Technical colleges keep asking us for a small six-axis robot arm that students can both program and take apart. Each one will be stripped and rebuilt about 40 times a year with ordinary hand tools, and not gently. I expect to sell 120 a year. We're making the arm only. The control cabinet is separate, runs on single-phase 220 V and allows 1,250 W of rated motor power in total.

It has to carry 3 kg, with the load's centre up to 100 mm beyond the tool face, and reach 720 mm from the base axis to the wrist centre. I want at least 280°/s on every joint, 150° each way at the base, and a return to the same point within 0.1 mm. The tool face is ISO 9409-1-40-4-M6, and the benches have four M10 threads on a 146 mm square. Two people lift it, so keep it under 32 kg. Parked facing forward, it must fit a 240 mm wide bay. IP30 is enough indoors, but no cables on the outside for students to snag. It must still know its position after a six-week shutdown. And somebody will run a main joint into its end at full speed with a load on. That may cost us a wearing part, not the structure.

Aim for €7,000 in parts and labour, without the cabinet. We have our own mills, lathes and fitting benches, and the usual suppliers nearby: plating, forging, injection moulding, sheet metal, extrusion, foundries, gear cutting, electronics, 3D printing and welding.

The designer's answer:

**What the brief asks of the joints**

1. **Worst pose.** This is the arm stretched level with the load 100 mm past the tool face. I estimate 6.1 kg for the upper arm, 3.2 for the elbow, 2.8 for the forearm and 1.6 for the wrist, each with the drive it carries.
   - J2 (shoulder) holds (6.1×0.20 + 3.2×0.345 + 2.8×0.575 + 1.6×0.70 + 3×0.868) × 9.81 = 75 Nm.
   - J3 (elbow) holds about 29 Nm, and J5 (wrist bend) 6 Nm.
   - J1 (base) lifts nothing but swings about 5.4 kg m² with the load 100 mm out. At 320°/s (5.6 rad/s) that is ½ × 5.4 × 5.6² = 85 J for its stop to catch.

2. **Link lengths.** The shoulder axis stands 47 mm ahead of J1 and 335 mm up. The upper arm is 325 mm, and the forearm 350 mm with a 35 mm offset. Stretched, that gives 47 + 325 + 352 = 724 mm.

**Precise joints inside a 240 mm bay**

3. **Strain-wave reducers on all six axes.** A planetary gearhead with 3 arcmin of backlash could lose 0.6 mm at 720 mm, against the 0.1 mm asked. The reducers bring their own crossed-roller bearings. Speed limits the ratio: 280°/s through 160:1 needs 7,500 rpm, so the reducers stay between 50 and 100:1.

4. **Belts put the motors beside the joints.** A 114 mm motor in line with J2 would end 187 mm from the middle. With the other side at 97 mm, the arm would be 284 mm wide. So J2's motor lies across the shoulder under its joint, J3's across the upper arm and J5's across the forearm. J1's stands behind its reducer, because an in-line one would fill the hole that the cables need. J6 is short enough to drive directly.

5. **Torque needed and available**, with 70% efficiency:

| Joint | Motor, belt, reducer | Motor gives | Joint rated / peak | Needed |
|---|---|---|---|---|
| J1 | 400 W, 24:32, 80:1 hollow | 64 Nm | 63 / 137 | acceleration: 137 / 5.4 = 25 rad/s², about 0.2 s to full speed |
| J2 | 400 W, 40:40, 100:1 | 89 | 87 / 204 | 75 |
| J3 | 200 W, 24:24, 80:1 | 36 | 34 / 74 | 29 |
| J4 | 100 W, 18:34, 50:1 hollow | 11.9 | 11 / 33 | 6 |
| J5 | 100 W, 24:24, 80:1 | 18 | 7.8 / 23 | 6 |
| J6 | 50 W, direct, 80:1 | 9, less its shaft seal | 5.4 / 16 | 2.9 per 100 mm off axis |

   The motors add up to 1,250 W. J1 and J4 step down at the belt to make up for seal drag on their hollow inputs. J2's 40-tooth pulleys hold belt pull to about 92 N at peak torque; 24 teeth would make it 153 N.

**Forks that let the cables through**

6. **J2, J3 and J5 are forks.** A one-sided joint would put all the side load on the reducer, and a cup reducer's input shaft blocks its centre. In a fork, the reducer sits in the near cheek. The far cheek has a hollow steel stub with a ball bearing, and the cables cross on the axis through it. J1's peak torque across the 62 mm between J2's output and its far bearing gives at most 137 / 0.062 = 2.2 kN on a 40 × 62 × 12 bearing.

7. **Screwed faces.** J2's 204 Nm peak tilts the shoulder on twelve M4 on a 77 mm circle, or 4 × 204 / (12 × 0.077) = 880 N on the worst screw.

8. **Belts on one side, cables on the other.** At the forks, belts lie under the near covers and the harness under the far ones, so students can work on one without disturbing the other. J1 and J4 pass the leads through acetal sleeves on the slow outputs, clear of the fast input tubes. The leads of J5 and J6 part at four keyed push-pull connectors in the elbow, so the forearm comes off without cutting a lead.

**Links that are cheap at 120 a year and light enough for two people**

9. **Five sand castings in A356.** The upper arm fills 434 × 137 × 144 mm. From billet it would start at about 23 kg, most of it chips, which the €7,000 can't carry. Iron is 2.7 times as dense and would break the 32 kg limit. The wrist housing is small and bored from several sides, so it is milled from 6061.

10. **Printed PA12 covers.** There are eight different covers and caps. Eight moulds would not pay back at 120 sets a year.

**Surviving students**

11. **Stops.** J1 and J3 meet tempered steel posts with replaceable polyurethane pads. J2 meets polyurethane buffers, two in front (30 × 15 mm) and three behind (20 × 10 mm), each row on a bar joining the shoulder's cheeks.

12. **Rebuilding.** One dowel clocks each link. It is pressed into the link and slides in the reducer, so no pressing force goes through the reducer's bearing. Threaded jack holes draw out the stubs. Pins or notches mark zero on every axis.

13. **Memory.** The encoders are absolute, with a lithium AA cell on a small board behind the rear panel. Six weeks at 0.3 mA takes 0.3 Ah.

**Making**
- Castings: 1.5° draft on most drafted forms, 2 mm stock on machined faces, T6, then milled and painted. Each fork's cheeks are bored in one set-up.
- Covers: laser-sintered, mostly with 2.5 mm walls, painted.
- Motor plates: 5 mm S235, laser-cut, bored and tapped, with slots for belt tension.
- Pulleys: ten, of seven kinds, turned from 6061 with milled grooves.
- Stubs and tool flange: turned C45. Stop posts: turned 42CrMo4.
- Lids, brackets and panels: laser-cut sheet. Connector box: milled 6061.
- Bought: motors, reducers, belts, bearings, connectors, buffers, seals and screws.

**Assembly and service**
1. Press each dowel into its bare link over an anvil.
2. Slide J1's motor, plate and belt in from behind. Lower the reducer's pulley into the belt. Fit the stop.
3. Screw on the shoulder, then fit J2's motor, the lid and the buffers.
4. At each fork, set the inner link between the cheeks. Push the reducer in from the near side, drive its output screws from the far side, then fit the stub and the belt. J3's motor goes in before the elbow, J5's after the wrist, and the elbow's stops once it is in its fork.
5. Fit J4's belt, motor and reducer, then the forearm, wrist, J6 and tool flange.
6. Thread both harnesses at mid-travel and tie them. Tension the belts, set the zeros and close the covers.

J1's plate screws stay reachable later through two holes in the shoulder's skirt, with J1 at 90°. The brakes sit on the motors, so prop the arm before taking off J2's or J3's belt, or it falls.

**Check against the brief**
- 3 kg, 100 mm out: met by calculation; J2 and J3 are the closest, at 75 of 87 and 29 of 34 Nm.
- Reach: met, 724 mm.
- Speed: met by calculation; J1 is the slowest at 320°/s.
- Base travel: met as drawn, ±170°; to be checked again with J1's crush blocks, which take part of it.
- Return within 0.1 mm: to be tested.
- Tool face and bench holes: met, with four M6 and a 6 mm pin hole on a 40 mm circle, and four 11 mm holes on a 146 mm square.
- Mass: estimated at about 27 kg; to be weighed.
- 240 mm bay: met, 208 mm across the shoulder's skirt.
- IP30: to be tested. The gap under the skirt is 2 mm.
- No outside cables: met, apart from the two cabinet cables at the base.
- Six-week memory: to be tested; 0.3 Ah is a small part of an AA cell.
- 220 V and 1,250 W: met.
- Runaway: missed at J1 at full reach and at J2, and doubtful at J3, by estimate; J2 and J3 to be tested. J1's post sees about 19 kN (18 kN with the load at the tool face). If its steel head took all of that, 12.5 mm up, the neck would see 19,000 × 12.5 / 280 mm³ = 850 MPa against a yield of 750. The post therefore counts as a wearing part, along with the pads. But the same blow, 19,000 × 0.117 = 2,200 Nm, also goes through J2's fork: up to 2,200 / 0.062 = 35 kN on a ball bearing with a static rating near 10 kN. That bearing would dent, J3's probably too, and J2's reducer could suffer. The castings may also yield locally at sharp corners. Before release, J1's pad must give way to a replaceable crush block on each side of the post, long enough to hold the blow to what J2's bearing and reducer can bear. For the bearing alone it must crush through at least 85 / (10,000 × 0.062) = 0.14 rad, or 8°; whether the whole block, with the reducer's limit, fits into the 20° that J1 has beyond the 150° asked must still be checked. The model still has J1's pad and no crush blocks yet. J2's own blow is a risk too: its rear buffers push with at least 17 kN, 0.10 m from its axis. Those 1,700 Nm tilt the shoulder on J1's reducer, with 4 × 1,700 / (12 × 0.077) = 7.4 kN on the worst M4. Even a class 12.9 M4 clamps with only about 7 kN, so that face would open. The front buffers' 27 kN also put about 27 × 22 / 62 = 9.6 kN on J2's ball bearing, nearly all it can bear. J2 therefore needs crush blocks as well, also not drawn yet, and its test must show that these screws and J1's reducer then hold. J3's upper stop meets a lug on the far side only: its 8 kN put about 8 × 90 / 70 = 10 kN on J3's ball bearing, so a second lug must be added on the near side.
- 40 rebuilds a year: to be tested. Cover screws have about two diameters of thread, but it is cut straight into aluminium and will wear first. These threads and all others in aluminium that students undo, such as those for lids, reducers and stubs, need steel inserts, which the model lacks. Hand tools: met as drawn; hex keys (a long one for J4) and spanners fit all screws and nuts, and pressed dowels and bearings stay on their parts.
- €7,000: not costed; all parts and labour must be priced and added up before release. Sand castings, printed covers, laser-cut plates and repeated motor sizes serve it.

Still open: J4, J5 and J6 have no hard stops. A runaway at J4 can tear the wrist's leads, so J4 needs one. Far forward, the flange can meet the base, so programs must keep it clear; as students write them, the cabinet's controller must block that zone. The reducer maker's dowel-hole position must be agreed, or some joints will need fitting by hand.

design.py (build123d, millimetres) builds the pieces and their assembly, and ends with product, the parts list, where each made piece names the folder of its shop programs. Its other words: bodies: what moves as one, the first standing still; joins: how the copies of a body hold; joints: a tree, each at 0 in the pose drawn; couples: gears, screws, belts and cables; cables: drawn only; order: each copy with the way it comes from, and how far; show: about six seconds of the product at work; stands: false if it is held, hung or bolted down; mounted: what a wall, door or bench holds; yearly: how many are made in a year; spec: the ratings, loads, sizes and flows of such a product; drives: what moves each axis; tools: tool points with their payload; unit: two parts of one bought reducer or screw; tolerances: datums, sizes and fits that matter, by piece. Part 1 of 4:

FILE: design.py
"""Small six-axis training robot arm: 3 kg at 720 mm, belts and strain-wave reducers inside five castings."""

import math
from functools import cache
from itertools import accumulate
from types import SimpleNamespace as Sizes

from build123d import *


# ---- Axes and pose
J2_X, J2_Z = 47, 335  # shoulder axis, from J1 and the floor
UPPER, OFFSET, FORE, HAND = 325, 35, 350, 93  # J2 to J3, J3 to the J4 axis, on to J5, on to the flange face
YAW, LEAN, DIP = -17, 19, 0.5

# Links are drawn in side view: X forward, Y up, Z across toward the near side. The far side mirrors the near one
SHOULDER = Rot(0, 0, YAW) * Location(Plane.XZ)
ARM = SHOULDER * Pos(J2_X, J2_Z) * Rot(0, 0, LEAN)
ELBOW = ARM * Pos(0, UPPER) * Rot(0, 0, -LEAN - DIP)
FOREARM = ELBOW * Pos(0, OFFSET)
WRIST = FOREARM * Pos(FORE, 0) * Rot(0, 0, DIP)
FORWARD, UPWARD, OVER = Location(Plane.YZ), Rot(-90, 0, 0), Rot(0, 180, 0)  # turn a piece's Z along X, along Y, or to the far side

# ---- Threads: pitch, clearance hole, and ISO 4762 head diameter and key
PITCH = {3: 0.5, 4: 0.7, 5: 0.8, 6: 1.0, 8: 1.25}
CLEAR = {3: 3.4, 4: 4.5, 5: 5.5, 6: 6.6, 8: 9.0}
HEAD = {3: 5.5, 4: 7.0, 5: 8.5, 6: 10.0, 8: 13.0}
KEY = {3: 2.5, 4: 3.0, 5: 4.0, 6: 5.0, 8: 6.0}
LEAD = 0.5  # lead-in chamfer of every seat
PLAY = 0.04  # comes off a pilot's diameter
GRIP = 0.01  # of a bearing's inner ring on its stub (k5); the outer ring slides in its H7 seat, so that the reducer alone places the link
# A dowel (ISO 2338, h8) clocks each link on its reducer: it is pressed into the link, and slides into the H7 hole of the output
DOWEL_GRIP, DOWEL_END_PLAY = 0.03, 1  # the link's hole is reamed this much under the dowel, to H6; the dowel ends this far off the floor of the output's hole
DOWEL_POSITION = 0.02  # the zone of the link's hole, from its pilot
DRAFT = 1.5

# ---- Bought drives
# Servo motors with brake and absolute encoder: the standard 60 and 40 mm flanges
FRAME_60 = dict(side=60, corner=78, pilot=50, circle=70, m=5, ear=7, shaft=14, reach=30, key=5)
FRAME_40 = dict(side=40, corner=54, pilot=30, circle=46, m=4, ear=5, shaft=8, reach=25, key=3)
M400, M200 = Sizes(**FRAME_60, length=114, across=False), Sizes(**FRAME_60, length=100, across=False)
M100, M50 = Sizes(**FRAME_40, length=95, across=False), Sizes(**FRAME_40, length=87, across=True)  # across: its leads leave sideways
SOCKET_HIGH, PLUG_APART, PLUG_HIGH, PLUG_BOOT = 4, 14, 9, 11
END_SCREW = (3, 7)  # thread and depth in the end of J6's shaft
# Cup units: z = 0 is the flange's seat, the input points to +z, the output face lies at -face. J5's is of the short-cup series
CUP_25 = Sizes(pilot=86, flange=107, thick=10, cover=5, circle=96, m=5, count=8, face=36, output=58, spigot=20, out_circle=42, out_m=8, dowel=5, shaft=14, key=5, tip=34.5, web=10)
CUP_20 = Sizes(pilot=72, flange=93, thick=10, cover=5, circle=82, m=5, count=8, face=28, output=45, spigot=14, out_circle=32, out_m=6, dowel=4, shaft=14, key=5, tip=34.5, web=8)
CUP_17 = Sizes(pilot=50, flange=62, thick=6, cover=2, circle=56, m=3, count=10, face=14, output=38, spigot=10, out_circle=25, out_m=3, dowel=3, shaft=8, key=3, tip=22.5, web=7.5)
STAND_OUT, SUNK = 3, 2  # a cup unit's output stands over its housing, and is sunk into the web of the link that it turns
# Hollow units: z = 0 is the seat, the output face lies at +face, the input tube ends at -tail; the harness's sleeve ends a guard's length further on
HOLLOW_25 = Sizes(body=110, thick=26, pilot=84, circle=102, m=4, count=12, face=38, output=90, spigot=60, out_circle=77, out_m=4, dowel=4, tube=38, bore=29, tail=25.5,
                  sleeve=27, way=24, guard=8, sleeve_circle=46)
HOLLOW_17 = Sizes(body=80, thick=22, pilot=60, circle=74, m=3, count=8, face=34, output=64, spigot=45, out_circle=54, out_m=3, dowel=3, tube=25, bore=19, tail=20.5,
                  sleeve=18, way=16, guard=4, sleeve_circle=33)
PILOT_LONG, SPIGOT_LONG = 5, 4
TUBE_CIRCLE, TUBE_THREAD = 33.5, 6  # J1's tube has six M3 in its end for the pulley, J4's three through its wall
# The flat unit of J6 is bored for its motor's shaft
FLAT_14 = Sizes(body=57, thick=20, pilot=38, circle=50, m=3, count=8, face=21.5, output=38, recess=32, out_circle=18, out_m=3, dowel=3)
END_WALL, END_BOSS = 2.5, 10  # its wave generator is screwed against the shaft's end
# It is open at both ends. The motor's shaft seal and three NBR O-rings keep its grease in: round the motor's pilot, under its own pilot and under the tool flange
MOTOR_SEAL = Sizes(bore=M50.pilot, cord=1, recess=32.6, deep=0.8)
REDUCER_SEAL = Sizes(bore=35, cord=1.5, deep=1.2)
FLANGE_SEAL = Sizes(bore=11, cord=1, recess=13, deep=0.8)

# ---- Belt drives, HTD 5M
BELT_PITCH, PITCH_LINE, BELT_BACK = 5, 0.57, 1.6
GROOVE_R, GROOVE_DEEP, GROOVE_FLANK, TIP_R = 1.56, 2.16, 7, 0.48  # the 5M groove: root radius, depth, degrees that each flank opens, radius at the tips
RIM_THICK, RIM_OVER = 1, 2.5  # the flange that guides the belt; the two pulleys of a drive face opposite ways
# The hub lies behind the flange; a nosed pulley has it before the teeth, where the belt slips over it
WIDE, NARROW = dict(face=11, belt=9), dict(face=7, belt=6)
PULLEY_24_NOSED = Sizes(**WIDE, teeth=24, bore=14, key=5, boss=28, hub=6, nosed=True)
PULLEY_32_HOLLOW = Sizes(**WIDE, teeth=32, bore=HOLLOW_25.tube, key=0, boss=44, hub=10, nosed=True)
PULLEY_40 = Sizes(**WIDE, teeth=40, bore=14, key=5, boss=28, hub=6, nosed=False)
PULLEY_24 = Sizes(**WIDE, teeth=24, bore=14, key=5, boss=28, hub=6, nosed=False)
PULLEY_18_NARROW = Sizes(**NARROW, teeth=18, bore=8, key=3, boss=22, hub=5.5, nosed=False)
PULLEY_34_NARROW = Sizes(**NARROW, teeth=34, bore=HOLLOW_17.tube, key=0, boss=32, hub=6, nosed=False)
PULLEY_24_NARROW = Sizes(**NARROW, teeth=24, bore=8, key=3, boss=22, hub=5.5, nosed=False)
LIP_THICK, LIP_BORE = 3, 28  # the lip by which J1's hollow pulley is bolted to the tube's end
DRIVER = {1: PULLEY_24_NOSED, 2: PULLEY_40, 3: PULLEY_24, 4: PULLEY_18_NARROW, 5: PULLEY_24_NARROW}
DRIVEN = {1: PULLEY_32_HOLLOW, 2: PULLEY_40, 3: PULLEY_24, 4: PULLEY_34_NARROW, 5: PULLEY_24_NARROW}
BELT = {1: 310, 2: 430, 3: 450, 4: 255, 5: 375}  # pitch lengths


def span(axis):
    """Between the two pulleys' centres."""
    small, big = (pulley.teeth * BELT_PITCH for pulley in (DRIVER[axis], DRIVEN[axis]))
    half = (BELT[axis] - (big + small) / 2) / 4
    return half + math.sqrt(half ** 2 - ((big - small) / math.pi) ** 2 / 8)


SPAN = {axis: span(axis) for axis in BELT}
TAKE_UP = 1.5  # each way in a motor plate's slots

# ---- Forks, measured across from the middle: the inner link's side, the cheek's inner face, the seat of reducer and stub.
# The small fork's bearing stands proud of the inner link's side, the big one's is flush, and the outer ring has end play before the shoulder of its seat
BIG_FORK = Sizes(side=46, cheek=48, seat=58, bearing=(40, 62, 12), proud=0, end_play=1, collar=46, shoulder=56, bore=64, flange=84, thick=5, circle=74, m=4, way=30, teeth=74.5)
SMALL_FORK = Sizes(side=33, cheek=35, seat=43, bearing=(25, 37, 7), proud=1, end_play=0.5, collar=28, shoulder=33, bore=38, flange=56, thick=3, circle=48, m=3, way=18, teeth=52)

# ---- Base
DRUM_R, BASE_TOP, BASE_WALL, BASE_EDGE = 90, 182, 6, 2.5
BLOCK_X, BLOCK_HALF, BLOCK_R = -128, 60, 12  # the motor's room behind the drum
FOOT, FOOT_HIGH, FOOT_PAD, FOOT_HOLES, FOOT_HOLE = 184, 25, 16, 146, 11  # the holes take M10
PAD_FROM = 40  # the bolts' pads begin this far from the middle
FOOT_SEAT, FOOT_SEAT_D = 14, 22  # spot faces under the bolts' washers
FOOT_PINS, FOOT_PIN, FOOT_PIN_DEEP = [(52, 76), (-52, -76)], 6, 9  # two H7 holes from below place the robot on its bench
BOX_X, BOX_HALF, BOX_LOW, BOX_TOP = -153, 56, 4, 178

# ---- Stops of J1 and J3: a tempered steel post on a spigot, held by one screw, with a polyurethane pad round its neck.
# A runaway at full speed and reach spoils the pad, and presses on the post with 18 kN at J1 and 8 kN at J3
PEG_X, STOP_D, STOP_HIGH, STOP_NECK, STOP_PAD = -117, 20, 18, 14.4, 11
STOP_SQUEEZE, PAD_BORE, STOP_SCREW = 2.5, 14, 6  # the pad stands out of the head, and is tight on the neck; the screw's thread
PEG_SPIGOT, POST_SPIGOT = (16, 20), (20, 3)  # diameter and depth, in the base and in the elbow
PEG_BOSS, PEG_THREAD = 32, 8  # width of the boss under the base's beam, and the thread in it
BEAM_ARMS = (47.5, 156)  # inner face and underside of the two arms that tie that beam to the drum and the deck's rib

# ---- Stops of J2: buffers on two steps of the saddle, each over a bar that joins the cheeks. They take 71 J with 27 kN in front and 17 kN behind
FRONT_BUFFER, REAR_BUFFER = Sizes(d=30, high=15, m=8, stud=10, bar=12), Sizes(d=20, high=10, m=6, stud=8, bar=11)
FRONT_STEP, FRONT_STEP_SLOPE, FRONT_APART = (67.5, 255), 22, 40
REAR_STEP, REAR_CIRCLE, REAR_APART = (-42, 271, 34), 114, 23  # its front edge, height and half width; three buffers round the saddle's opening, and the degrees between them
REAR_BAR = -49  # its bar's front face, clear of the J2 motor
STRIKES = [(36, 60, -10, 74), (-70, -51, 86, 118)]  # from X to X and Y to Y: the upper arm's walls are doubled where the buffers meet them

# ---- Shoulder
SKIRT_R, SKIRT_LOW, SKIRT_TOP, LEDGE = 104, 184, 205, 195
NOSE_X, NOSE_HALF, NOSE_ROOT = 123, 8, 30  # the dog that meets the J1 stop
NOSE_FLANK, NOSE_FLANK_R = 8, 10.5  # its flanks are milled square to the pad, and meet it at 171 degrees
SHOULDER_RIM, SHOULDER_CROWN, SHOULDER_WALL = 78, 97, 5
COVE = [(0, (-81, 205), 12), (72, (-67, 202), 2)]  # the blend at the foot of its back: across, corner, size
# Outlines run anticlockwise as (x, y, swell): the middle of the casting is fuller than its rim by the swell
SHOULDER_LINE = [(0, 140, 10), (48, 150, 12), (64, 178, 16), (65, 205, 16), (67, 232, 15), (78, 262, 12), (97, 292, 6), (111, 319, 3), (112, 346, 3), (101, 373, 3), (77, 394, 3),
                 (47, 401, 3), (17, 394, 3), (-5, 376, 3), (-31, 326, 1), (-46, 293, 1), (-58, 258, 10), (-63, 228, 16), (-66, 200, 16), (-65, 175, 16), (-48, 150, 12)]
SHOULDER_SCREWS = [(5, 377), (77, 386), (105, 322), (70, 262), (57, 202), (-58, 202), (-37, 298)]
FACET_AT, FACET_R, FACET_SLOPE, FACET_TILT = (100, 190, 88.5), 83, 7, 5  # the bevel at the cover's lower front, inside an arc

# ---- Upper arm, from J2
ARM_RIM, ARM_CROWN, ARM_WALL, HUB_R = 72, 97, 5, 53
GATE_FLAT = 0.8 - HUB_R  # where the gate is milled off
SPINE_LINE = [(0, -53, 0), (27, -46, 0), (46, -27, 0), (53, 0, 0), (49, 40, 0), (47, 90, 0), (48, 150, 0), (50, 205, 0), (52, 245, 0), (38, 280, 0), (0, 292, 0), (-38, 280, 0),
              (-52, 245, 0), (-57, 190, 0), (-60, 130, 0), (-60, 80, 0), (-57, 38, 0), (-53, 0, 0), (-46, -27, 0), (-27, -46, 0)]
ARM_LINE = [(-13, 88, 12), (14, 94, 14), (33, 116, 7), (40, 148, 1), (42, 200, 1), (46, 250, 1), (53, 294, 1), (56, 326, 1), (48, 354, 1), (28, 374, 1), (0, 381, 1), (-28, 374, 1),
            (-48, 354, 1), (-56, 324, 1), (-60, 270, 1), (-63, 230, 1), (-66, 188, 1), (-68, 158, 1), (-66, 131, 1), (-56, 109, 1), (-38, 94, 2)]
ARM_CREASE = [(4, 70), (1, 125), (4, 180), (13, 235), (26, 290), (35, 345), (40, 400)]  # where the cover's long bevel begins
PIP_AT, PIP_D, PIP_HIGH = (-12, 188), 14, 1  # a low dome on the cover's crown
HEAD_SCREWS_R = 51
ARM_SCREWS = [*[(HEAD_SCREWS_R * math.cos(t), UPPER + HEAD_SCREWS_R * math.sin(t)) for t in map(math.radians, (85, -7, 178))], (32, 141), (-15, 96), (-60, 151)]
STOP_LUG_SLANT, STOP_LUG_R, STOP_LUG_THICK = 162, 80, 18  # the lug on the far cheek that meets the elbow's stop at 137.5 degrees
RELIEFS, RELIEF_PLAY = ((-54, -37), (135, 140)), 2  # cheeks and lug are hollowed for the stops' bosses between these angles of J3, until the pads are flat

# ---- Elbow housing, from J3
ELBOW_BACK, ELBOW_REAR, ELBOW_CHIN, ELBOW_FRONT = -82, -46, 61, 93  # the cap's back, the casting's rear, its lower front, its front
ELBOW_LOW, ELBOW_TOP, ELBOW_WALL, COLLAR_R, COLLAR_LONG = -56, 87, 4.5, 54, 9
RIB_X, RIB_WIDE, RIB_HALF, RIB_TOP = (-29, 85), 14, 34, 98
CAP_STEP = 19  # the cap is narrower under this height
ELBOW_STOP = (70, 21)  # one on each side; they meet the cheeks at 48 degrees down

# ---- Forearm, along J4 from J3
ROOT_X, FORE_RIM, FORE_CROWN, FORE_WALL, NOSE_R = 95, 52, 65, 4.5, 42
FORE_TOP = [(FORE + 36, 21, 1), (FORE + 21, 36, 1), (FORE, 42, 2), (315, 44, 3), (275, 46, 4), (226, 49, 5), (178, 50, 5), (140, 49, 4), (119, 44, 3), (109, 31, 2)]
FORE_LINE = [(FORE + NOSE_R, 0, 1), *FORE_TOP, (107, 0, 2), *[(x, -y, s) for x, y, s in reversed(FORE_TOP)]]
FORE_SCREWS = [(FORE + 36, 0)] + [(x, side * y) for x, y in ((125, 38), (208, 43), (278, 39), (FORE, 36)) for side in (1, -1)]
SWEEP_LINE = [(150, 47), (181, 41), (213, 30), (245, 14), (271, -3), (291, -21), (306, -46)]  # the crease across the cover
SWEEP_HIGH, BOSS_D, BOSS_HIGH, OVAL_X, OVAL = 2.5, 47, 4, 302, (24, 15)

# ---- Wrist, from J5; the flange points to -Y
WRIST_HALF, WRIST_TOP, WRIST_CHIN, WRIST_LOW, NECK_D = 30, 40, -47, -59, 58
WRIST_CAP_X, WRIST_CAP_TOP = 41, 47
WRIST_EDGE = 3
COVER_WALL = 2.5

# ---- Inside the castings
STOCK = 2  # on faces that are machined
PRINT = 14  # a core runs on this far outside its casting
DECK, DECK_THICK, HATCH_X, HATCH, HATCH_PLATE, HATCH_DEEP = 146, 14, 20, 96, 120, 5  # J1 reducer's seat; the opening in the floor
DECK_BACK, DECK_RIB, HAUNCH, BELT_WAY = -64, (6, 14), 8, (30, 140)  # the deck's rear edge and the rib on it; its blend into the drum; half width and top of the belt's way under it
J1_LEDGE = (-90, -72, 32)  # under the J1 motor's plate: back, front, and from the middle
WINDOW_HALF, WINDOW_LOW, WINDOW_TOP, REAR_WALL = 46, 6, 165, 8  # the opening behind the J1 motor
SHOULDER_FLOOR, FLOOR_FACE = 196, 98  # the face under J1's screw heads
SADDLE, SADDLE_FRONT, SADDLE_SLOPE, SADDLE_HOLE = 275, 46, 26, 86  # between the cheeks, falling toward the front, with the opening for a driver
ARM_THROAT, FORE_THROAT, FORE_HOLE = 109, 67, 62  # from J3 and J5 to the bottom of their forks; the opening for J4's driver
THROAT_SLOPE = 24  # the arm's throat falls toward the front, clear of the forearm however J4 stands
J4_SEAT, BULKHEAD, ROOT_THICK = ROOT_X - HOLLOW_17.face, 7, 8
WRIST_FLOOR, WRIST_ROOM = -44, (-24, -25, 21.5)  # the J6 motor's seat; its room's back, far and near wall
WRIST_ROOM_R = 8.5
SHEET, PLATE, PANEL = 1.5, 5, 4  # lids and brackets; motor plates; connector panel
HATCH_THICK = 2

# ---- Where motors, reducers and pulleys sit, each in the frame of the link that carries it
J2_DROP, J3_BACK, J4_ASIDE = 96, 12, 6
J2_SLANT, J3_SLANT, J4_SLANT = (math.degrees(math.asin(a / b)) for a, b in ((J2_DROP, SPAN[2]), (J3_BACK, SPAN[3]), (J4_ASIDE, SPAN[4])))
J2, J3, J5 = (J2_X, J2_Z), (0, UPPER), (FORE, 0)
MOTOR_AT = {
    1: Pos(-SPAN[1], 0, 121) * Rot(0, 0, 180),
    2: Pos(J2_X - SPAN[2] * math.cos(math.radians(J2_SLANT)), J2_Z - J2_DROP, BIG_FORK.seat),
    3: Pos(*J3, BIG_FORK.seat) * Rot(0, 0, -90 - J3_SLANT) * Pos(SPAN[3], 0),
    4: Pos(24, OFFSET - SPAN[4] * math.cos(math.radians(J4_SLANT)), -J4_ASIDE) * FORWARD,
    5: Pos(FORE - SPAN[5], 0, 37) * Rot(0, 0, 180),
    6: Pos(0, WRIST_FLOOR) * Rot(90, 0, 0),
}
REDUCER_AT = {
    1: Pos(0, 0, DECK),
    2: Pos(*J2, BIG_FORK.seat),
    3: Pos(*J3, BIG_FORK.seat),
    4: Pos(J4_SEAT, OFFSET) * FORWARD,
    5: Pos(*J5, SMALL_FORK.seat),
    6: Pos(0, WRIST_LOW) * Rot(90, 0, 0),
}
MOTOR = {1: M400, 2: M400, 3: M200, 4: M100, 5: M100, 6: M50}
REDUCER = {1: HOLLOW_25, 2: CUP_25, 3: CUP_20, 4: HOLLOW_17, 5: CUP_17, 6: FLAT_14}
FORK = {2: BIG_FORK, 3: BIG_FORK, 5: SMALL_FORK}
# Motor plates, about their motor: outline, corner radius, the screws in their slots, and the way that the slots run
PLATES = {
    1: Sizes(line=[(-32, -44.5), (32, -44.5), (32, 44.5), (-32, 44.5)], r=7, m=5, screws=[(-3, -37), (-3, 37)], slant=0),
    2: Sizes(line=[(-30, -32), (53, -32), (53, 27), (6, 50), (-18, 50), (-30, 30)], r=8, m=5, screws=[(44, -22), (44, 18), (-6, 41)], slant=J2_SLANT),
    3: Sizes(line=[(-50, -31), (55, -31), (55, 31), (-50, 31)], r=12, m=5, screws=[(x, side * y) for x, y in ((-41, 9), (46, 18)) for side in (-1, 1)], slant=0),  # two lie between the belt's runs
    4: Sizes(line=[(-22, -21), (41, -21), (41, 21), (-22, 21)], r=4, m=4, screws=[(33, -10), (33, 10)], slant=J4_SLANT),
    5: Sizes(line=[(-22, -36), (22, -36), (22, 36), (-22, 36)], r=6, m=4, screws=[(x, y) for x in (-12, 12) for y in (-29, 29)], slant=0),
}
SEAT_MARGIN = 2  # a plate's seat is this much larger all round
# Under the far cover two holes in the skirt let keys down to both screws of the J1 plate when J1 stands at 90 degrees
KEY_HOLES, KEY_HOLE_D = [(y, -SPAN[1] - x) for x, y in PLATES[1].screws], 6.6

# ---- Zero marks. At J1, J2, J3 and J5 a pin goes through two H7 holes under the far cover; at J4 and J6 a key lies in two notches
ZERO_PIN = {1: 5, 2: 5, 3: 5, 5: 4}
ZERO_AT = {1: (0, DRUM_R - BASE_WALL), 2: (0, 52), 3: (-36, -34), 5: (-32, -14)}  # from the axis, in the link that carries the joint
ZERO_DEEP = 8
NOTCH_WIDE, NOTCH_DEEP, NOTCH_LONG = 3, 1.5, 5

# ---- Screws of caps, lids and panels
BOX_SCREWS = [(y, z) for y in (-51, 51) for z in (20, 162)]  # across, up
ELBOW_CAP_SCREWS = [(y, side * z) for y, z in ((69, 29), (-47, 34)) for side in (1, -1)]  # up, across
WRIST_CAP_SCREWS = [(y, z) for y in (-39, 31) for z in (-29, 27)]  # up, across
SADDLE_LID, SADDLE_SCREWS = (-45, 45, 46.5), [(x, side * z) for x, z in ((-29, 40), (38, 39)) for side in (1, -1)]  # back, front, half width
FORE_LID, FORE_LID_SCREWS = (43, 33.5), [(y, z) for y in (-36, 36) for z in (-18, 18)]
RIB_HOLES = [(x, z) for x in RIB_X for z in (-25, 25)]  # M5, for what the user mounts
STOP_FOOT, STOP_BOSS, STOP_ROOT = 53, 27, 36  # the bosses of the elbow's stops: top, diameter and root. Each joins the bulkhead to the collar

# ---- Connectors and board on the rear panel
SOCKETS_Z, SOCKET_CUT, SOCKET_HOLES = (50, 107), (65, 35), (83, 32)  # heavy-duty connectors of size 10 B: their standard cut-out and holes
EARTH, LUG_THICK, LUG_LONG = (-38, 156), 0.8, 18
BOARD, BOARD_AT, BOARD_HOLES, BOARD_OFF = (68, 36, 1.6), (10, 153), (29.5, 13.5), 7
HOLDER_HOLES, BATTERY_PLUG = [(-23.25, 6), (23.25, -6)], (0, -13)  # of the AA holder; the lead's socket

# ---- Harness brackets
BRACKET_WIDE, BRACKET_FOOT, BRACKET_EYE, BRACKET_HOLES = 32, 17, 20, [(-11, -11), (-11, 11)]
EYE_HIGH, EYE_GAP = 18, 6  # over the foot; the leads slip in through the gap one by one
SHOULDER_BEND, ARM_BEND = (44, 233), (-8, 139)  # where the harness turns toward J2 and J3 under the far covers
CLIP_AT, CLIP_REACH = (258, 36), 9  # the screw of the clip that holds J6's leads before their loop, and from it to the leads
# The elbow's bracket: a plate across J4, with an eye on that axis for the wrist's harness, and round it the four sockets at which that harness parts
SHELF_X, SHELF_R, SHELF_LOW, SHELF_EYE, SHELF_LOBE = -29, 37, -2.5, 14, 22  # its seat; its radius and lower edge; its eye, and the lobe round that
SHELF_SCREWS, SHELF_BOSS, SHELF_SPOT = [(2, side * 33) for side in (1, -1)], 10, 14  # the bosses' width and spot faces
# Sleeve grommets of base, shoulder, upper arm and elbow: eye and bore. Their 10, 8, 6 and 4 leads pack into 14, 12.3, 10.5 and 8.5
GROMMETS = [(BRACKET_EYE, 14), (BRACKET_EYE, 12), (BRACKET_EYE, 10), (SHELF_EYE, 8)]
GROMMET_WALL, GROMMET_TAIL, GROMMET_BEAD, GROMMET_SQUEEZE = 1.5, 8.5, 0.8, 0.3

# ---- The wrist's connectors: round push-pull, of size 1B for power and 0B for the encoders.
# Their two keys stand 30 degrees apart for J5 and 60 for J6, so each plug mates with one socket only
SIZE_1B = Sizes(d=12, long=32, nose=9, deep=11, flange=14, lip=1.5, socket=23, m=12, pitch=1, flats=10.5, nut=14, nut_high=2.5, slant=55)
SIZE_0B = Sizes(d=9.5, long=26, nose=7, deep=10, flange=10, lip=1.2, socket=20.7, m=9, pitch=0.6, flats=8.2, nut=11, nut_high=2, slant=18)
WRIST_SIZES, CODING, CODE_KEY = (SIZE_1B, SIZE_0B), {5: ("A", 30), 6: ("B", 60)}, (1, 0.5)  # a key's width and height
LATCH = Sizes(long=7, wide=2, thick=0.4, barb=0.35, ramp=1.5, turns=(120, 240))  # a plug's two latches, which a pull on its sleeve frees
SOCKET_CIRCLE, SOCKET_THREAD, SOCKET_PLAY = 56, 9, 0.2  # on the bracket J5's sockets slant toward the near side, and J6's toward the far one

# ---- Tool flange: ISO 9409-1-40-4-M6
FLANGE_D, FLANGE_THICK, FLANGE_RECESS, FLANGE_CIRCLE, FLANGE_PIN, FLANGE_FLOOR = 50, 10.5, 25, 40, 6, 3
TOOL_DEEP = 8  # threads and pin hole are blind, so that nothing reaches the reducer's screws behind
FLANGE_LONG = HAND + WRIST_LOW - FLAT_14.face + SUNK

# ---- Harness: a power lead (phases, earth, brake) and an encoder lead to each motor.
# A lead has no jacket: its fine-stranded ETFE cores lie loose in a braided sleeve, so that twisting only bends each of them a little
POWER_D, SIGNAL_D = {1: 5, 2: 5, 3: 5, 4: 3.5, 5: 3.5, 6: 3.5}, 3.5
BEND = 3.3  # radius, in diameters
LAY = 3.6  # between two thin leads
# Where the power lead and the encoder lead of each motor lie in the bundle: it closes up each time that a pair has left it, and lies flat under J4's tie
TEN_LEADS = {2: ((-1.8, 4.1), (2.4, 4.7)), 3: ((1.8, -4.1), (-2.4, -4.7)), 4: ((5.1, -1.3), (-4.8, -2.1)), 5: ((4.8, 2.1), (1.3, 1.2)), 6: ((-5.1, 1.3), (-1.3, -1.2))}
EIGHT_LEADS = {3: ((1.6, -3.3), (-2.6, -3.6)), 4: ((4.4, 0), (-4.4, -0.5)), 5: ((3, 3.2), (-0.3, 4.4)), 6: ((-3.4, 2.8), (-0.9, 0.1))}
SIX_LEADS = {4: ((3, -1.8), (-3, -1.8)), 5: ((3, 1.7), (0, 3.5)), 6: ((-3, 1.7), (0, 0))}
FLAT_LEADS = {4: ((LAY, -LAY / 2), (-LAY, -LAY / 2)), 5: ((LAY, LAY / 2), (0, LAY / 2)), 6: ((-LAY, LAY / 2), (0, -LAY / 2))}
TIE_WIDE, TIE_THICK, TIE_FROM_PLUG = 3.6, 1, 26  # a tie round each moving motor takes the leads' twist and pull off its plugs


# ================================================================ Helpers

BOTTOM = (Align.CENTER, Align.CENTER, Align.MIN)
TOP = (Align.CENTER, Align.CENTER, Align.MAX)


def circle_of(diameter, count, start=0, centre=(0, 0)):
    """The places of a bolt circle."""
    turns = [math.radians(start + 360 * k / count) for k in range(count)]
    return [(centre[0] + diameter / 2 * math.cos(t), centre[1] + diameter / 2 * math.sin(t)) for t in turns]


def corners(x, y, centre=(0, 0)):
    return [(centre[0] + i * x, centre[1] + j * y) for i, j in ((1, 1), (-1, 1), (-1, -1), (1, -1))]


def ring(line, z, inset=0, swell=0):
    """A smooth closed curve through an outline's points at height z, moved in by inset and out by swell times each point's own."""
    spots = [Vector(x, y, z) for x, y, _ in line]
    before, after = spots[-1:] + spots[:-1], spots[1:] + spots[:1]
    moved = []
    for a, b, c, point in zip(before, spots, after, line):
        way = ((b - a) * ((c - b).length / (b - a).length) + (c - b) * ((b - a).length / (c - b).length)).normalized()
        moved.append(b + Vector(-way.Y, way.X) * (inset - swell * point[2]))
    run = [0, *accumulate((c - b).length for b, c in zip(spots, after))]
    return Wire([Edge.make_spline(moved, periodic=True, parameters=run)])


def lofted(line, rows, wall=0):
    """A body through rows of (z, inset, swell); with wall, the room inside it."""
    return Solid.make_loft([ring(line, z, inset + wall, swell) for z, inset, swell in rows])


def both_sides(rows):
    return [(-z, inset, swell) for z, inset, swell in rows[:0:-1]] + rows


def crowned(rim):
    """Rows for a casting that is fullest at its parting and has its outline at the rim."""
    return both_sides([(z, 0, 1 - (z / rim) ** 2) for z in (0, (rim + PRINT) / 2, rim + PRINT)])


def turned(*profile):
    """A body of revolution about Z through (radius, z)."""
    return Solid.revolve(Face(Wire.make_polygon([(r, 0, z) for r, z in profile])), 360, Axis.Z)


def block(x0, x1, y0, y1, z0, z1):
    return Solid.make_box(abs(x1 - x0), abs(y1 - y0), abs(z1 - z0), Plane((min(x0, x1), min(y0, y1), min(z0, z1))))


def rod(d, z0, z1, at=(0, 0)):
    return Solid.make_cylinder(d / 2, abs(z1 - z0), Plane((*at, min(z0, z1))))


def tongue(d, z0, z1, at, reach=20):
    """A rod drawn out along Y, away from the middle."""
    x, y = at
    return rod(d, z0, z1, at) + block(x - d / 2, x + d / 2, y, y + math.copysign(reach, y), z0, z1)


def rounded(points, radii=0):
    """A polygon with its corners rounded, each to its own radius."""
    with BuildSketch() as sketch:
        Polygon(*points, align=None)
        for point, radius in zip(points, radii if isinstance(radii, tuple) else [radii] * len(points)):
            if radius:
                fillet(sketch.vertices().sort_by_distance((*point, 0))[0], radius)
    face = sketch.face()
    return face if face.normal_at().Z > 0 else -face


def drafted(face, half, draft=DRAFT):
    """A prism to both sides of the parting, with draft."""
    upper = Solid.extrude_taper(face, (0, 0, half), draft)
    return upper.fuse(upper.mirror(Plane.XY))


def cut_at(place, spots, tool):
    """Takes the tool out of the part at each spot of a face; the face's Z points out of the metal."""
    add([place * Pos(*spot) * tool for spot in spots], mode=Mode.SUBTRACT)


def drilled(place, spots, d, depth, above=0.0):
    cut_at(place, spots, rod(d, -depth, above))


def tap_room(m, short=False):
    """How much deeper than a blind thread its drill goes; a short one, under a thin floor, has a flat bottom."""
    return (1.5 if short else 3) * PITCH[m]


def tapped(place, spots, m, depth, short=False):
    core, floor = (m - PITCH[m]) / 2, -depth - tap_room(m, short)
    cut_at(place, spots, turned((0, 0), (m / 2, 0), (m / 2, -depth), (core, -depth), (core, floor), (0, floor)))


def reamed(place, spots, d, depth):
    """Blind H7 holes, with the drill 1 deeper."""
    cut_at(place, spots, turned((0, 0), (d / 2, 0), (d / 2, -depth), (d / 2 - 0.1, -depth), (d / 2 - 0.1, -depth - 1), (0, -depth - 1)))


def notched(place, d, long=NOTCH_LONG):
    """A zero mark in the rim of a round face, on its Y."""
    cut_at(place, [(0, 0)], tongue(NOTCH_WIDE, -long, 0, (0, d / 2 - NOTCH_DEEP + NOTCH_WIDE / 2), 2))


def seat(place, d, depth):
    """A bore with its lead-in."""
    cut_at(place, [(0, 0)], turned((0, 0), (d / 2 + LEAD, 0), (d / 2, -LEAD), (d / 2, -depth), (0, -depth)))


def near(z, at=(0, 0)):
    return Pos(*at, z)


def far(z, at=(0, 0)):
    """A face on the far side; its own X runs backward."""
    return Pos(*at, -z) * OVER


def flipped(spots):
    return [(-x, y) for x, y in spots]


def spots_on(place, spots):
    return [place * Pos(*spot) for spot in spots]


def ring_holes(unit):
    return circle_of(unit.circle, unit.count, 180 / unit.count)


def output_holes(unit):
    count = 12 if unit in (HOLLOW_25, HOLLOW_17) else 4 if unit is FLAT_14 else 6
    return circle_of(unit.out_circle, count, 180 / count)


def dowel_hole(unit):
    return [(unit.out_circle / 2, 0)]


def motor_holes(motor):
    return circle_of(motor.circle, 4, 45)


def stub_holes(fork):
    return circle_of(fork.circle, 4, 45)


def jack_holes(fork):
    """Two screws in these threads draw a stub out with its bearing."""
    return circle_of(fork.circle, 2)


def plate_face(axis, margin=0):
    face = rounded(PLATES[axis].line, PLATES[axis].r)
    return Face(face.outer_wire().offset_2d(margin)) if margin else face


def bracket_on(bend, joint, back):
    """A harness bracket's place on a far cheek, across the line from the harness's bend to the joint."""
    slant = math.degrees(math.atan2(joint[1] - bend[1], joint[0] - bend[0]))
    return Pos(*joint, -BIG_FORK.seat) * Rot(0, 0, slant) * Pos(-back, 0) * Rot(180, 0, 0)


SHOULDER_BRACKET, ARM_BRACKET = bracket_on(SHOULDER_BEND, J2, 48), bracket_on(ARM_BEND, J3, 90)
BRACKET_THREAD = 8
BRACKET_SEAT = rounded([(-BRACKET_FOOT - 2, -BRACKET_WIDE / 2 - 2), (4, -BRACKET_WIDE / 2 - 2), (4, BRACKET_WIDE / 2 + 2), (-BRACKET_FOOT - 2, BRACKET_WIDE / 2 + 2)], 5.5)


# ================================================================ Outer forms; stock is what the foundry leaves on machined faces


def base_plan(back, wall=0):
    with BuildSketch() as plan:
        add(Face(Wire.make_circle(DRUM_R - wall)), rotation=180)
        Rectangle(-back, 2 * (BLOCK_HALF - wall), align=(Align.MAX, Align.CENTER))
        fillet(plan.vertices().group_by(Axis.X)[1], 10 + wall)
        if not wall:
            fillet(plan.vertices().group_by(Axis.X)[0], BLOCK_R)
    return plan.face()


def base_skin(stock=0):
    half, low = FOOT / 2, -2 * stock
    foot = rounded([(half + 1, 0), (half - 1, half), (1 - half, half), (-half - 1, 0), (1 - half, -half), (half - 1, -half)], (0, 6, 6, 0, 6, 6))
    pad, high = FOOT_PAD + 1.5, FOOT_HIGH + 1.5
    steps = rounded([(-99, -20), (99, -20), (99, pad), (PAD_FROM + 6, pad), (PAD_FROM, high), (-PAD_FROM, high), (-PAD_FROM - 6, pad), (-99, pad)], (0, 0, 0, 5, 5, 5, 5, 0))
    with BuildPart() as skin:
        extrude(Pos(0, 0, low) * foot, 2 * FOOT_HIGH)
        add(Plane.XZ * drafted(steps, half + 3, 1.1), mode=Mode.INTERSECT)
        extrude(Pos(0, 0, low) * base_plan(BLOCK_X - 2 * STOCK), BASE_TOP - low, dir=(0, 0, 1))
        fillet(skin.edges().group_by(Axis.Z)[-1], BASE_EDGE)
        if stock:
            extrude(skin.faces().sort_by(Axis.Z)[-1], 2 * stock)
        else:
            split(bisect_by=Plane.YZ.offset(BLOCK_X))
    return skin.part


def cove(x, y, z, size):
    """A section of the blend from the shoulder's back, at x, into its skirt, at y."""
    foot, top = (x - size, y, z), (x + 3, y + 1.5 * size, z)
    return Wire([Edge.make_three_point_arc(foot, (x - 0.25 * size, y + 0.5 * size, z), top), *Wire.make_polygon([top, (x + 3, LEDGE, z), (x - size, LEDGE, z), foot], close=False).edges()])


def shoulder_skin(stock=0):
    rim, low = SHOULDER_RIM + stock, SKIRT_LOW - 2 * stock
    skirt = turned((0, low), (SKIRT_R, low), (SKIRT_R, SKIRT_TOP - 4), (SKIRT_R - 1.2, SKIRT_TOP - 1.2), (SKIRT_R - 4, SKIRT_TOP), (SKIRT_R - 26, SKIRT_TOP + 5), (0, SKIRT_TOP + 5))
    stations = both_sides([(0, NOSE_X, 227), (NOSE_HALF, NOSE_X - 1, 226), (NOSE_ROOT, 92, 207)])  # across, tip, ridge
    nose = [Wire.make_polygon([(70, low, z), (x, low, z), (x, SKIRT_LOW + 8, z), (70, y, z)]) for z, x, y in stations]
    with BuildPart() as skin:
        add(lofted(SHOULDER_LINE, crowned(SHOULDER_RIM)) & block(-150, 150, LEDGE - 4, 450, -rim, rim))
        add(UPWARD * skirt)
        add(Solid.make_loft(nose, ruled=True))
        add(Solid.make_loft([cove(x, y, z, size) for z, (x, y), size in both_sides(COVE)]))
        add(REAR_SEAT * rod(REAR_CIRCLE + REAR_BUFFER.d + 1, -2 * REAR_BUFFER.bar, 0))  # a lip under the rear buffers
        add([block(-150, 150, LEDGE + stock, 450, side * rim, side * 150) for side in (1, -1)], mode=Mode.SUBTRACT)  # the covers' seats
    return skin.part


SPINE_ROWS = both_sides([(0, 0, 0), (12, 0.4, 0), (24, 1.1, 0), (33, 2.4, 0), (40, 5, 0), (45, 9, 0), (48, 14, 0)])
ARM_ROWS = both_sides([(0, -0.8, 1), (16, -0.5, 0.97), (32, 0, 0.86), (48, 0, 0.55), (62, 0, 0.14), (76, 0, -0.05), (90, 0.5, -0.1)])


def arm_skin(stock=0):
    with BuildPart() as skin:
        add(lofted(SPINE_LINE, SPINE_ROWS) & block(-99, 99, -99, 400, -BIG_FORK.side, BIG_FORK.side))
        add(lofted(ARM_LINE, ARM_ROWS) & block(-99, 99, -99, 400, -ARM_RIM - stock, ARM_RIM + stock))
        lug = rounded([(48, 0), (STOP_LUG_R, 0), (STOP_LUG_R, 15), (39, 36)], (0, 2, 5, 0))
        add(Pos(*J3, -BIG_FORK.cheek) * Rot(0, 0, STOP_LUG_SLANT) * Solid.extrude_taper(lug, (0, 0, STOP_LUG_THICK), DRAFT).mirror(Plane.XY))
    return skin.part


def elbow_section(low, wall=0, half=BIG_FORK.side, foot=14):
    """Seen along the forearm: round on top, with a ridge at the parting for draft."""
    top, low, half = ELBOW_TOP - wall, low + wall, half - wall
    points = [(low - 0.5, 0), (low + 0.7, half), (top - 1, half), (top + 0.2, 0), (top - 1, -half), (low + 0.7, -half)]
    return rounded(points, (0, foot - wall, 42 - wall, 0, 42 - wall, foot - wall))


def along(face, x0, x1):
    return FORWARD * Solid.extrude(Pos(0, 0, x0) * face, (0, 0, x1 - x0))


def elbow_skin(stock=0):
    rear, front = ELBOW_REAR - 2 * stock, ELBOW_FRONT + 2 * stock
    chin = drafted(rounded([(-99, ELBOW_LOW - 1), (ELBOW_CHIN + 1, ELBOW_LOW - 1), (ELBOW_CHIN + 1, 120), (-99, 120)], (0, 20, 0, 0)), 50, 1.1)
    with BuildPart() as skin:
        add(along(elbow_section(ELBOW_LOW), rear, ELBOW_CHIN + 5) & chin)
        add(along(elbow_section(2 * OFFSET - ELBOW_TOP, foot=42), 0, ELBOW_FRONT - 2))
        start = ELBOW_FRONT - COLLAR_LONG
        add(Pos(0, OFFSET) * FORWARD * turned((0, start - 6), (COLLAR_R - 10, start - 6), (COLLAR_R, start + 3), (COLLAR_R, front), (0, front)))
        for x in RIB_X:
            add(drafted(rounded([(x - RIB_WIDE / 2, 50), (x + RIB_WIDE / 2, 50), (x + RIB_WIDE / 2, RIB_TOP + 3), (x - RIB_WIDE / 2, RIB_TOP + 3)]), RIB_HALF))
        boss = Solid.extrude_taper(near(STOP_ROOT, ELBOW_STOP) * Face(Wire.make_circle(STOP_BOSS / 2 + 0.5)), (0, 0, STOP_FOOT + stock - STOP_ROOT), DRAFT)
        add([boss, boss.mirror(Plane.XY)])
        if not stock:
            add(block(-99, 99, RIB_TOP, 150, -99, 99), mode=Mode.SUBTRACT)
    return skin.part


def forearm_skin(stock=0):
    root = ROOT_X - 2 * stock
    with BuildPart() as skin:
        add(lofted(FORE_LINE, crowned(FORE_RIM)) & block(0, 450, -99, 99, -FORE_RIM - stock, FORE_RIM + stock))
        add(FORWARD * turned((0, root), (COLLAR_R, root), (COLLAR_R, ROOT_X + 7), (COLLAR_R - 4, ROOT_X + 12), (COLLAR_R - 8, ROOT_X + 32), (0, ROOT_X + 32)))
    return skin.part


def dome(x, y, top, radius):
    """A large ball that crowns a cover, highest over (x, y)."""
    return Pos(x, y, top - radius) * Rot(90, 0, 0) * Rot(0, 0, -90) * Solid.make_sphere(radius)


def shoulder_shell(wall=0):
    rows = [(SHOULDER_RIM + z, inset, 0) for z, inset in ((-bool(wall), 0), (5, 0.5), (10, 2.5), (15, 6.5), (20, 13))]
    floor = block(-150, 150, LEDGE + 1 + wall, 450, 0, 150)
    rise, rim = math.tan(math.radians(FACET_SLOPE)), 1.5 * FACET_R
    facet = Pos(*FACET_AT) * near(-wall) * Rot(FACET_TILT, 0, 0) * turned((0, -FACET_R * rise), (rim, (rim - FACET_R) * rise), (rim, 30), (0, 30))
    return (lofted(SHOULDER_LINE, rows, 1.2 * wall) & dome(30, 310, SHOULDER_CROWN - wall, 900) & floor).cut(facet)


def arm_shell(wall=0):
    rows = [(ARM_RIM + z, inset, 0) for z, inset in ((-bool(wall), 0), (7, 0.5), (14, 2.5), (20, 6.5), (26, 14))]
    crown = Solid.make_cylinder(420, 500, Plane((-12, -20, ARM_CROWN - wall - 420), x_dir=(0, 0, -1), z_dir=(0, 1, 0)))
    slope = [(-6, ARM_CROWN + 4), (45, ARM_CROWN - 21), (45, ARM_CROWN + 4)]
    bevel = Solid.make_loft([Wire.make_polygon([(crease + x, y, z - 1.15 * wall) for x, z in slope]) for crease, y in ARM_CREASE])
    shell = (lofted(ARM_LINE, rows, 1.2 * wall) & crown).cut(bevel)
    pip = dome(*PIP_AT, ARM_CROWN + PIP_HIGH, PIP_D ** 2 / 8 / PIP_HIGH) & rod(2 * PIP_D, ARM_CROWN - 1, ARM_CROWN + 2 * PIP_HIGH, PIP_AT)
    return shell if wall else shell + pip


def forearm_shell(wall=0):
    top = FORE_CROWN - wall
    rows = [(FORE_RIM + z, inset, 0) for z, inset in ((-bool(wall), 0), (4, 0.4), (8, 1.8), (12, 5), (16.5, 12))]
    creases = [Wire([Edge.make_spline([(x + out, y + out, z) for x, y in [(100, 54), *SWEEP_LINE, (312, -60)]]),
                     *Wire.make_polygon([(312 + out, -60 + out, z), (420, -60 + out, z), (420, 70, z), (100 + out, 70, z), (100 + out, 54 + out, z)], close=False).edges()])
               for z, out in ((top, 1 - wall / 2), (top + SWEEP_HIGH + 1, -2 - wall / 2))]
    with BuildPart() as shell:
        add(lofted(FORE_LINE, rows, 1.1 * wall) & block(0, 450, -99, 99, 0, top + SWEEP_HIGH))
        add(Solid.make_loft(creases, ruled=True), mode=Mode.SUBTRACT)
        add(Pos(FORE, 0) * turned((0, top - 3), (BOSS_D / 2 - wall, top - 3), (BOSS_D / 2 - wall, top + BOSS_HIGH - 2), (BOSS_D / 2 - 2 - wall, top + BOSS_HIGH), (0, top + BOSS_HIGH)))
        with BuildSketch(Plane.XY.offset(top + 1)), Locations((OVAL_X, 0)):
            SlotOverall(OVAL[0] + 2 * wall, OVAL[1] + 2 * wall)
        extrude(amount=-3.5, taper=25, mode=Mode.SUBTRACT)
    return shell.part


def elbow_cap_shell(wall=0):
    back, open_end = ELBOW_BACK + wall, ELBOW_REAR + bool(wall)
    side = rounded([(back, ELBOW_LOW - 1 + wall), (0, ELBOW_LOW - 1 + wall), (0, ELBOW_TOP + 2 - wall), (back, ELBOW_TOP + 2 - wall)], (7 - wall, 0, 0, 44 - wall))
    with BuildPart() as back_form:
        extrude(side, BIG_FORK.side + 3 - wall, both=True)
        fillet([e for f in back_form.faces().filter_by(Plane.XY) for e in f.edges() if e.center().X < ELBOW_REAR - 15], 6.5 - wall)
    with BuildPart() as shell:
        add(along(elbow_section(ELBOW_LOW, wall), back - 1, open_end))
        add([block(-99, ELBOW_REAR - 4 + wall, -99, CAP_STEP + wall, side * (BIG_FORK.side - 5 - wall), side * 60) for side in (1, -1)], mode=Mode.SUBTRACT)
        add(back_form.part, mode=Mode.INTERSECT)
    return shell.part

def wrist_skin():
    side = rounded([(-WRIST_HALF, WRIST_CHIN), (WRIST_HALF, WRIST_CHIN), (WRIST_HALF, WRIST_TOP), (-WRIST_HALF, WRIST_TOP)])
    with BuildPart() as skin:
        extrude(side, SMALL_FORK.side, both=True)
        fillet(skin.edges().filter_by(Axis.Y).group_by(Axis.X)[0], WRIST_EDGE)
        add(UPWARD * rod(NECK_D, WRIST_LOW, WRIST_CHIN))
    return skin.part


def wrist_cap_shell():
    side = rounded([(-WRIST_HALF, WRIST_CHIN), (WRIST_CAP_X, WRIST_CHIN), (WRIST_CAP_X, WRIST_CAP_TOP), (-WRIST_HALF, WRIST_CAP_TOP)], (0, 0, 16, 0))
    with BuildPart() as shell:
        extrude(side, SMALL_FORK.side, both=True)
        fillet([e for f in shell.faces().filter_by(Plane.XY) for e in f.edges() if e.center().X > -WRIST_HALF + 1 and e.center().Y > WRIST_CHIN + 1], 5)
        add(block(-99, WRIST_HALF, -99, WRIST_TOP, -99, 99), mode=Mode.SUBTRACT)
    return shell.part


# ================================================================ Castings: the room that the core leaves, then the machining


def rim_bosses(line, spots, d, inner, rim):
    """Bosses for a cover's screws on both sides, from the height inner outward; each runs into the wall beside it."""
    def section(z, r):
        return Pos(0, 0, z) * Wire([Edge.make_three_point_arc((0, r), (-r, 0), (0, -r)), *Wire.make_polygon([(0, -r), (20, -r), (20, r), (0, r)], close=False).edges()])

    boss = Solid.make_loft([section(inner - 3, d / 2 - 3), section(inner, d / 2), section(rim + PRINT + 1, d / 2 + 0.8)], ruled=True)
    places = [Location(Plane((*spot, 0), x_dir=ring(line, 0).closest_points((*spot, 0))[0] - Vector(spot))) for spot in spots]
    return [place * side * boss for place in places for side in (Location(), Rot(180, 0, 0))]


def core_print(d, z0, z1):
    """A cored round hole, drafted toward z1."""
    return turned((0, z0), (d / 2, z0), (d / 2 - abs(z1 - z0) * 0.03, z1), (0, z1))


def cheek_pads(axis, at):
    unit, fork = REDUCER[axis], FORK[axis]
    return [rod(unit.flange + 5, 0, fork.seat + STOCK, at), rod(fork.flange + 5, -fork.seat - STOCK, 0, at)]


def cheek_holes(axis, at):
    unit, fork = REDUCER[axis], FORK[axis]
    return [rod(unit.pilot - 2 * STOCK, 0, fork.seat + 4, at), rod(fork.bore - 2 * STOCK, -fork.seat - 4, 0, at)]


def bracket_pad(place):
    return place * block(-BRACKET_FOOT, 2, -BRACKET_WIDE / 2, BRACKET_WIDE / 2, -10, STOCK)


def hub_bosses(axis, outside):
    unit, fork = REDUCER[axis], FORK[axis]
    return [rod(outside, fork.seat - unit.face - unit.web - STOCK, 60), rod(fork.bearing[1] + 12, -60, -fork.side + fork.bearing[2] + 3)]


def hub_holes(axis):
    unit, fork = REDUCER[axis], FORK[axis]
    return [core_print(unit.pilot - 1, fork.seat - unit.face + SUNK + STOCK, fork.side + PRINT), core_print(fork.shoulder - 3, -25, -fork.side - PRINT)]


def machine_cheeks(axis, at):
    """The reducer's seat in the near cheek and the stub's in the far one."""
    unit, fork = REDUCER[axis], FORK[axis]
    web = fork.seat - fork.cheek + 1
    cheeks = [(near(fork.seat, at), unit.flange, unit.pilot, ring_holes(unit), unit.m), (far(fork.seat, at), fork.flange, fork.bore, stub_holes(fork), fork.m)]
    for place, flange, bore, spots, m in cheeks:
        drilled(place, [(0, 0)], flange + 1, 0, above=30)
        seat(place, bore, web)
        drilled(place, spots, m, web)
    drilled(near(-fork.seat, at), [ZERO_AT[axis]], ZERO_PIN[axis], 3, above=web)


def hub_zero(axis):
    """The zero pin's hole in the inner link; the wrist is drawn a quarter turn down from its zero."""
    x, y = ZERO_AT[axis]
    return flipped([(y, -x) if axis == 5 else (x, y)])


def seat_depth(fork):
    return fork.bearing[2] - fork.proud + fork.end_play


def machine_hub(axis):
    """The inner link of a fork: the reducer's output on the near side, the ball bearing on the far side. The output's pilot runs through, in line with the bearing's seat."""
    unit, fork = REDUCER[axis], FORK[axis]
    face = fork.seat - unit.face
    drilled(near(face + SUNK), [(0, 0)], unit.pilot + 2, 0, above=40)
    drilled(near(face + SUNK), [(0, 0)], unit.output + 1, SUNK)
    seat(near(face), unit.spigot, unit.web + 3)
    drilled(near(face), output_holes(unit), CLEAR[unit.out_m], unit.web + 3)
    drilled(near(face), dowel_hole(unit), unit.dowel - DOWEL_GRIP, unit.web + 3)
    seat(far(fork.side), fork.bearing[1], seat_depth(fork))
    drilled(far(fork.side), [(0, 0)], fork.shoulder, fork.side + face - unit.web)
    drilled(far(fork.side), hub_zero(axis), ZERO_PIN[axis], ZERO_DEEP + 1)


def machine_plate_seat(axis, high, thread):
    extrude(MOTOR_AT[axis] * plate_face(axis, SEAT_MARGIN), high, dir=Plane(MOTOR_AT[axis]).z_dir, mode=Mode.SUBTRACT)
    drilled(MOTOR_AT[axis], PLATES[axis].screws, PLATES[axis].m, thread)


def machine_bracket_seat(place):
    extrude(place * BRACKET_SEAT, 6, mode=Mode.SUBTRACT)
    tapped(place, BRACKET_HOLES, 4, BRACKET_THREAD, short=True)


def machine_rims(spots, rim, m, depth):
    tapped(near(rim), spots, m, depth)
    tapped(far(rim), flipped(spots), m, depth)


J1_LEDGES = [rounded([(x, side * y) for x, y in ((J1_LEDGE[0] - 2.5, 29), (J1_LEDGE[1] + 4, 29), (J1_LEDGE[1] + 4, 46.5), (J1_LEDGE[0] - 2.5, 46.5))], 6.5) for side in (1, -1)]
REAR_FACE = Pos(BLOCK_X, 0, 0) * Rot(0, 0, -90) * Rot(90, 0, 0)  # its X runs to the near side, its Y up
UNDERSIDE = Pos(HATCH_X, 0, 0) * Rot(180, 0, 0)
FEET = corners(FOOT_HOLES / 2, FOOT_HOLES / 2)
PEG_FACE, PEG_DEEP = Pos(PEG_X, 0, BASE_TOP), PEG_SPIGOT[1] + PEG_THREAD
HATCH_SCREWS = circle_of((HATCH + HATCH_PLATE) / 2, 4, 45)


def base_room():
    ledge, back = MOTOR_AT[1].position.Z, BLOCK_X + REAR_WALL
    low, top, inner = DECK - DECK_THICK, DECK + STOCK, DRUM_R - BASE_WALL
    deck = turned((0, low), (inner - HAUNCH, low), (inner + HAUNCH, low - 2 * HAUNCH), (inner + HAUNCH, top + 2 * HAUNCH), (inner - HAUNCH, top), (0, top))
    boss = rounded([(-PEG_BOSS / 2, BASE_TOP - PEG_DEEP), (PEG_BOSS / 2, BASE_TOP - PEG_DEEP), (PEG_BOSS, WINDOW_TOP + 1), (-PEG_BOSS, WINDOW_TOP + 1)], (5, 5, 0, 0))  # under the stop
    with BuildPart() as room:
        extrude(Pos(0, 0, 5) * base_plan(back, BASE_WALL), BASE_TOP + PRINT - 5, dir=(0, 0, 1))
        fillet(room.edges().group_by(Axis.Z)[0], 3)
        add(rod(300, WINDOW_TOP, 300) - rod(2 * SKIRT_R - 4, 0, 400), mode=Mode.SUBTRACT)  # the beam under the stop
        add([block(-SKIRT_R, DECK_BACK + DECK_RIB[0], side * BEAM_ARMS[0], side * DRUM_R, BEAM_ARMS[1], 300) for side in (1, -1)], mode=Mode.SUBTRACT)
        add(rod(HATCH_PLATE + 6, 0, 13, (HATCH_X, 0)), mode=Mode.SUBTRACT)
        add([deck & block(DECK_BACK, 99, -99, 99, 0, 200), block(DECK_BACK, DECK_BACK + DECK_RIB[0], -99, 99, DECK, DECK + DECK_RIB[1])], mode=Mode.SUBTRACT)
        add([block(*J1_LEDGE[:2], side * J1_LEDGE[2], side * 70, ledge - 10, ledge + STOCK) for side in (1, -1)], mode=Mode.SUBTRACT)
        add(rod(ZERO_PIN[1] + 9, DECK, BASE_TOP + PRINT, ZERO_AT[1]), mode=Mode.SUBTRACT)
        add([rod(HOLLOW_25.pilot - 2 * STOCK, low - 1, top + 1), block(DECK_BACK - 1, 0, -BELT_WAY[0], BELT_WAY[0], low - 1, BELT_WAY[1])])
        add(rod(HATCH, -PRINT, 20, (HATCH_X, 0)))
        add(along(rounded([(-WINDOW_HALF, WINDOW_LOW), (WINDOW_HALF, WINDOW_LOW), (WINDOW_HALF, WINDOW_TOP), (-WINDOW_HALF, WINDOW_TOP)], 5), BLOCK_X - PRINT, back + 2))
        add(along(boss, BLOCK_X - STOCK, -SKIRT_R), mode=Mode.SUBTRACT)
    return room.part


def make_base():
    with BuildPart() as base:
        add(base_skin())
        add(base_room(), mode=Mode.SUBTRACT)
        drilled(REDUCER_AT[1], [(0, 0)], HOLLOW_25.body + 2, 0, above=5)
        seat(REDUCER_AT[1], HOLLOW_25.pilot, DECK_THICK + 1)
        drilled(REDUCER_AT[1], ring_holes(HOLLOW_25), HOLLOW_25.m, DECK_THICK + 1)
        for ledge in J1_LEDGES:
            extrude(Pos(0, 0, MOTOR_AT[1].position.Z) * ledge, 40, mode=Mode.SUBTRACT)
        drilled(MOTOR_AT[1], PLATES[1].screws, PLATES[1].m, 11)
        seat(PEG_FACE, *PEG_SPIGOT)
        drilled(PEG_FACE, [(0, 0)], STOP_SCREW, PEG_DEEP)
        reamed(near(BASE_TOP), [ZERO_AT[1]], ZERO_PIN[1], ZERO_DEEP)
        drilled(REAR_FACE, BOX_SCREWS, 4, REAR_WALL + 1)
        drilled(UNDERSIDE, [(0, 0)], HATCH_PLATE + 1, HATCH_DEEP)
        drilled(UNDERSIDE, HATCH_SCREWS, 4, 14)
        drilled(near(FOOT_HIGH), FEET, FOOT_HOLE, FOOT_HIGH)
        drilled(near(FOOT_SEAT), FEET, FOOT_SEAT_D, 0, above=FOOT_HIGH)
        reamed(far(0), flipped(FOOT_PINS), FOOT_PIN, FOOT_PIN_DEEP)
    return base.part


SKIRT_FACE = Pos(0, SKIRT_LOW) * Rot(90, 0, 0)
SADDLE_FACE = Pos(0, SADDLE) * UPWARD
FRONT_SEAT, REAR_SEAT = Pos(*FRONT_STEP) * Rot(0, 0, -FRONT_STEP_SLOPE) * UPWARD, Pos(0, REAR_STEP[1]) * UPWARD
FRONT_BUFFERS = [FRONT_SEAT * Pos(0, side * FRONT_APART / 2) for side in (1, -1)]
REAR_BUFFERS = [REAR_SEAT * Rot(0, 0, k * REAR_APART) * Pos(-REAR_CIRCLE / 2, 0) for k in (-1, 0, 1)]
BUFFERS = [(FRONT_BUFFER, place) for place in FRONT_BUFFERS] + [(REAR_BUFFER, place) for place in REAR_BUFFERS]


def shoulder_slot(wall=0):
    fall = (130 - SADDLE_FRONT) * math.tan(math.radians(SADDLE_SLOPE))
    line = [(-95, SADDLE - wall), (SADDLE_FRONT, SADDLE - wall), (130, SADDLE - fall - wall), (130, 415), (-20, 415), (-95, 310)]
    half = BIG_FORK.cheek + 1.5 * wall
    return Solid.extrude(Pos(0, 0, -half) * rounded(line), (0, 0, 2 * half))


def buffer_steps():
    """Sunk into the saddle; the rear one leaves a rim under the lid."""
    edge, _, half = REAR_STEP
    front = FRONT_SEAT * block(-FRONT_BUFFER.d / 2 - 1, 55, -BIG_FORK.cheek, BIG_FORK.cheek, 0, FRONT_BUFFER.high)
    rear = REAR_SEAT * (block(-95, edge, -half, half, 0, REAR_BUFFER.high) - rod(REAR_CIRCLE - REAR_BUFFER.d - 1, 0, REAR_BUFFER.high))
    return [front, rear]


def buffer_bars():
    """Under the steps, from cheek to cheek; a haunch joins the rear one to the saddle."""
    (edge, top, half), reach, low = REAR_STEP, BIG_FORK.cheek + SHOULDER_WALL, REAR_STEP[1] - REAR_BUFFER.bar
    front = FRONT_SEAT * block(-FRONT_BUFFER.d / 2 - 1 - SHOULDER_WALL, 55, -reach, reach, -FRONT_BUFFER.bar, FRONT_BUFFER.high)
    haunch = rounded([(REAR_BAR, low), (edge + SHOULDER_WALL + 1, top + 1), (REAR_BAR, top + 1)])
    return [front, block(-95, REAR_BAR, low, SADDLE, -reach, reach), Solid.extrude(near(-half - 8) * haunch, (0, 0, 2 * (half + 8)))]


NOSE_CUTS = [rounded([(x, side * y) for x, y in ((SKIRT_R + 0.5, NOSE_FLANK), (NOSE_X + 12, NOSE_FLANK), (NOSE_X + 12, NOSE_ROOT + 6), (SKIRT_R + 0.5, NOSE_ROOT + 6))], NOSE_FLANK_R) for side in (1, -1)]
SKIRT_ZERO = [(ZERO_AT[1][0], -ZERO_AT[1][1])]
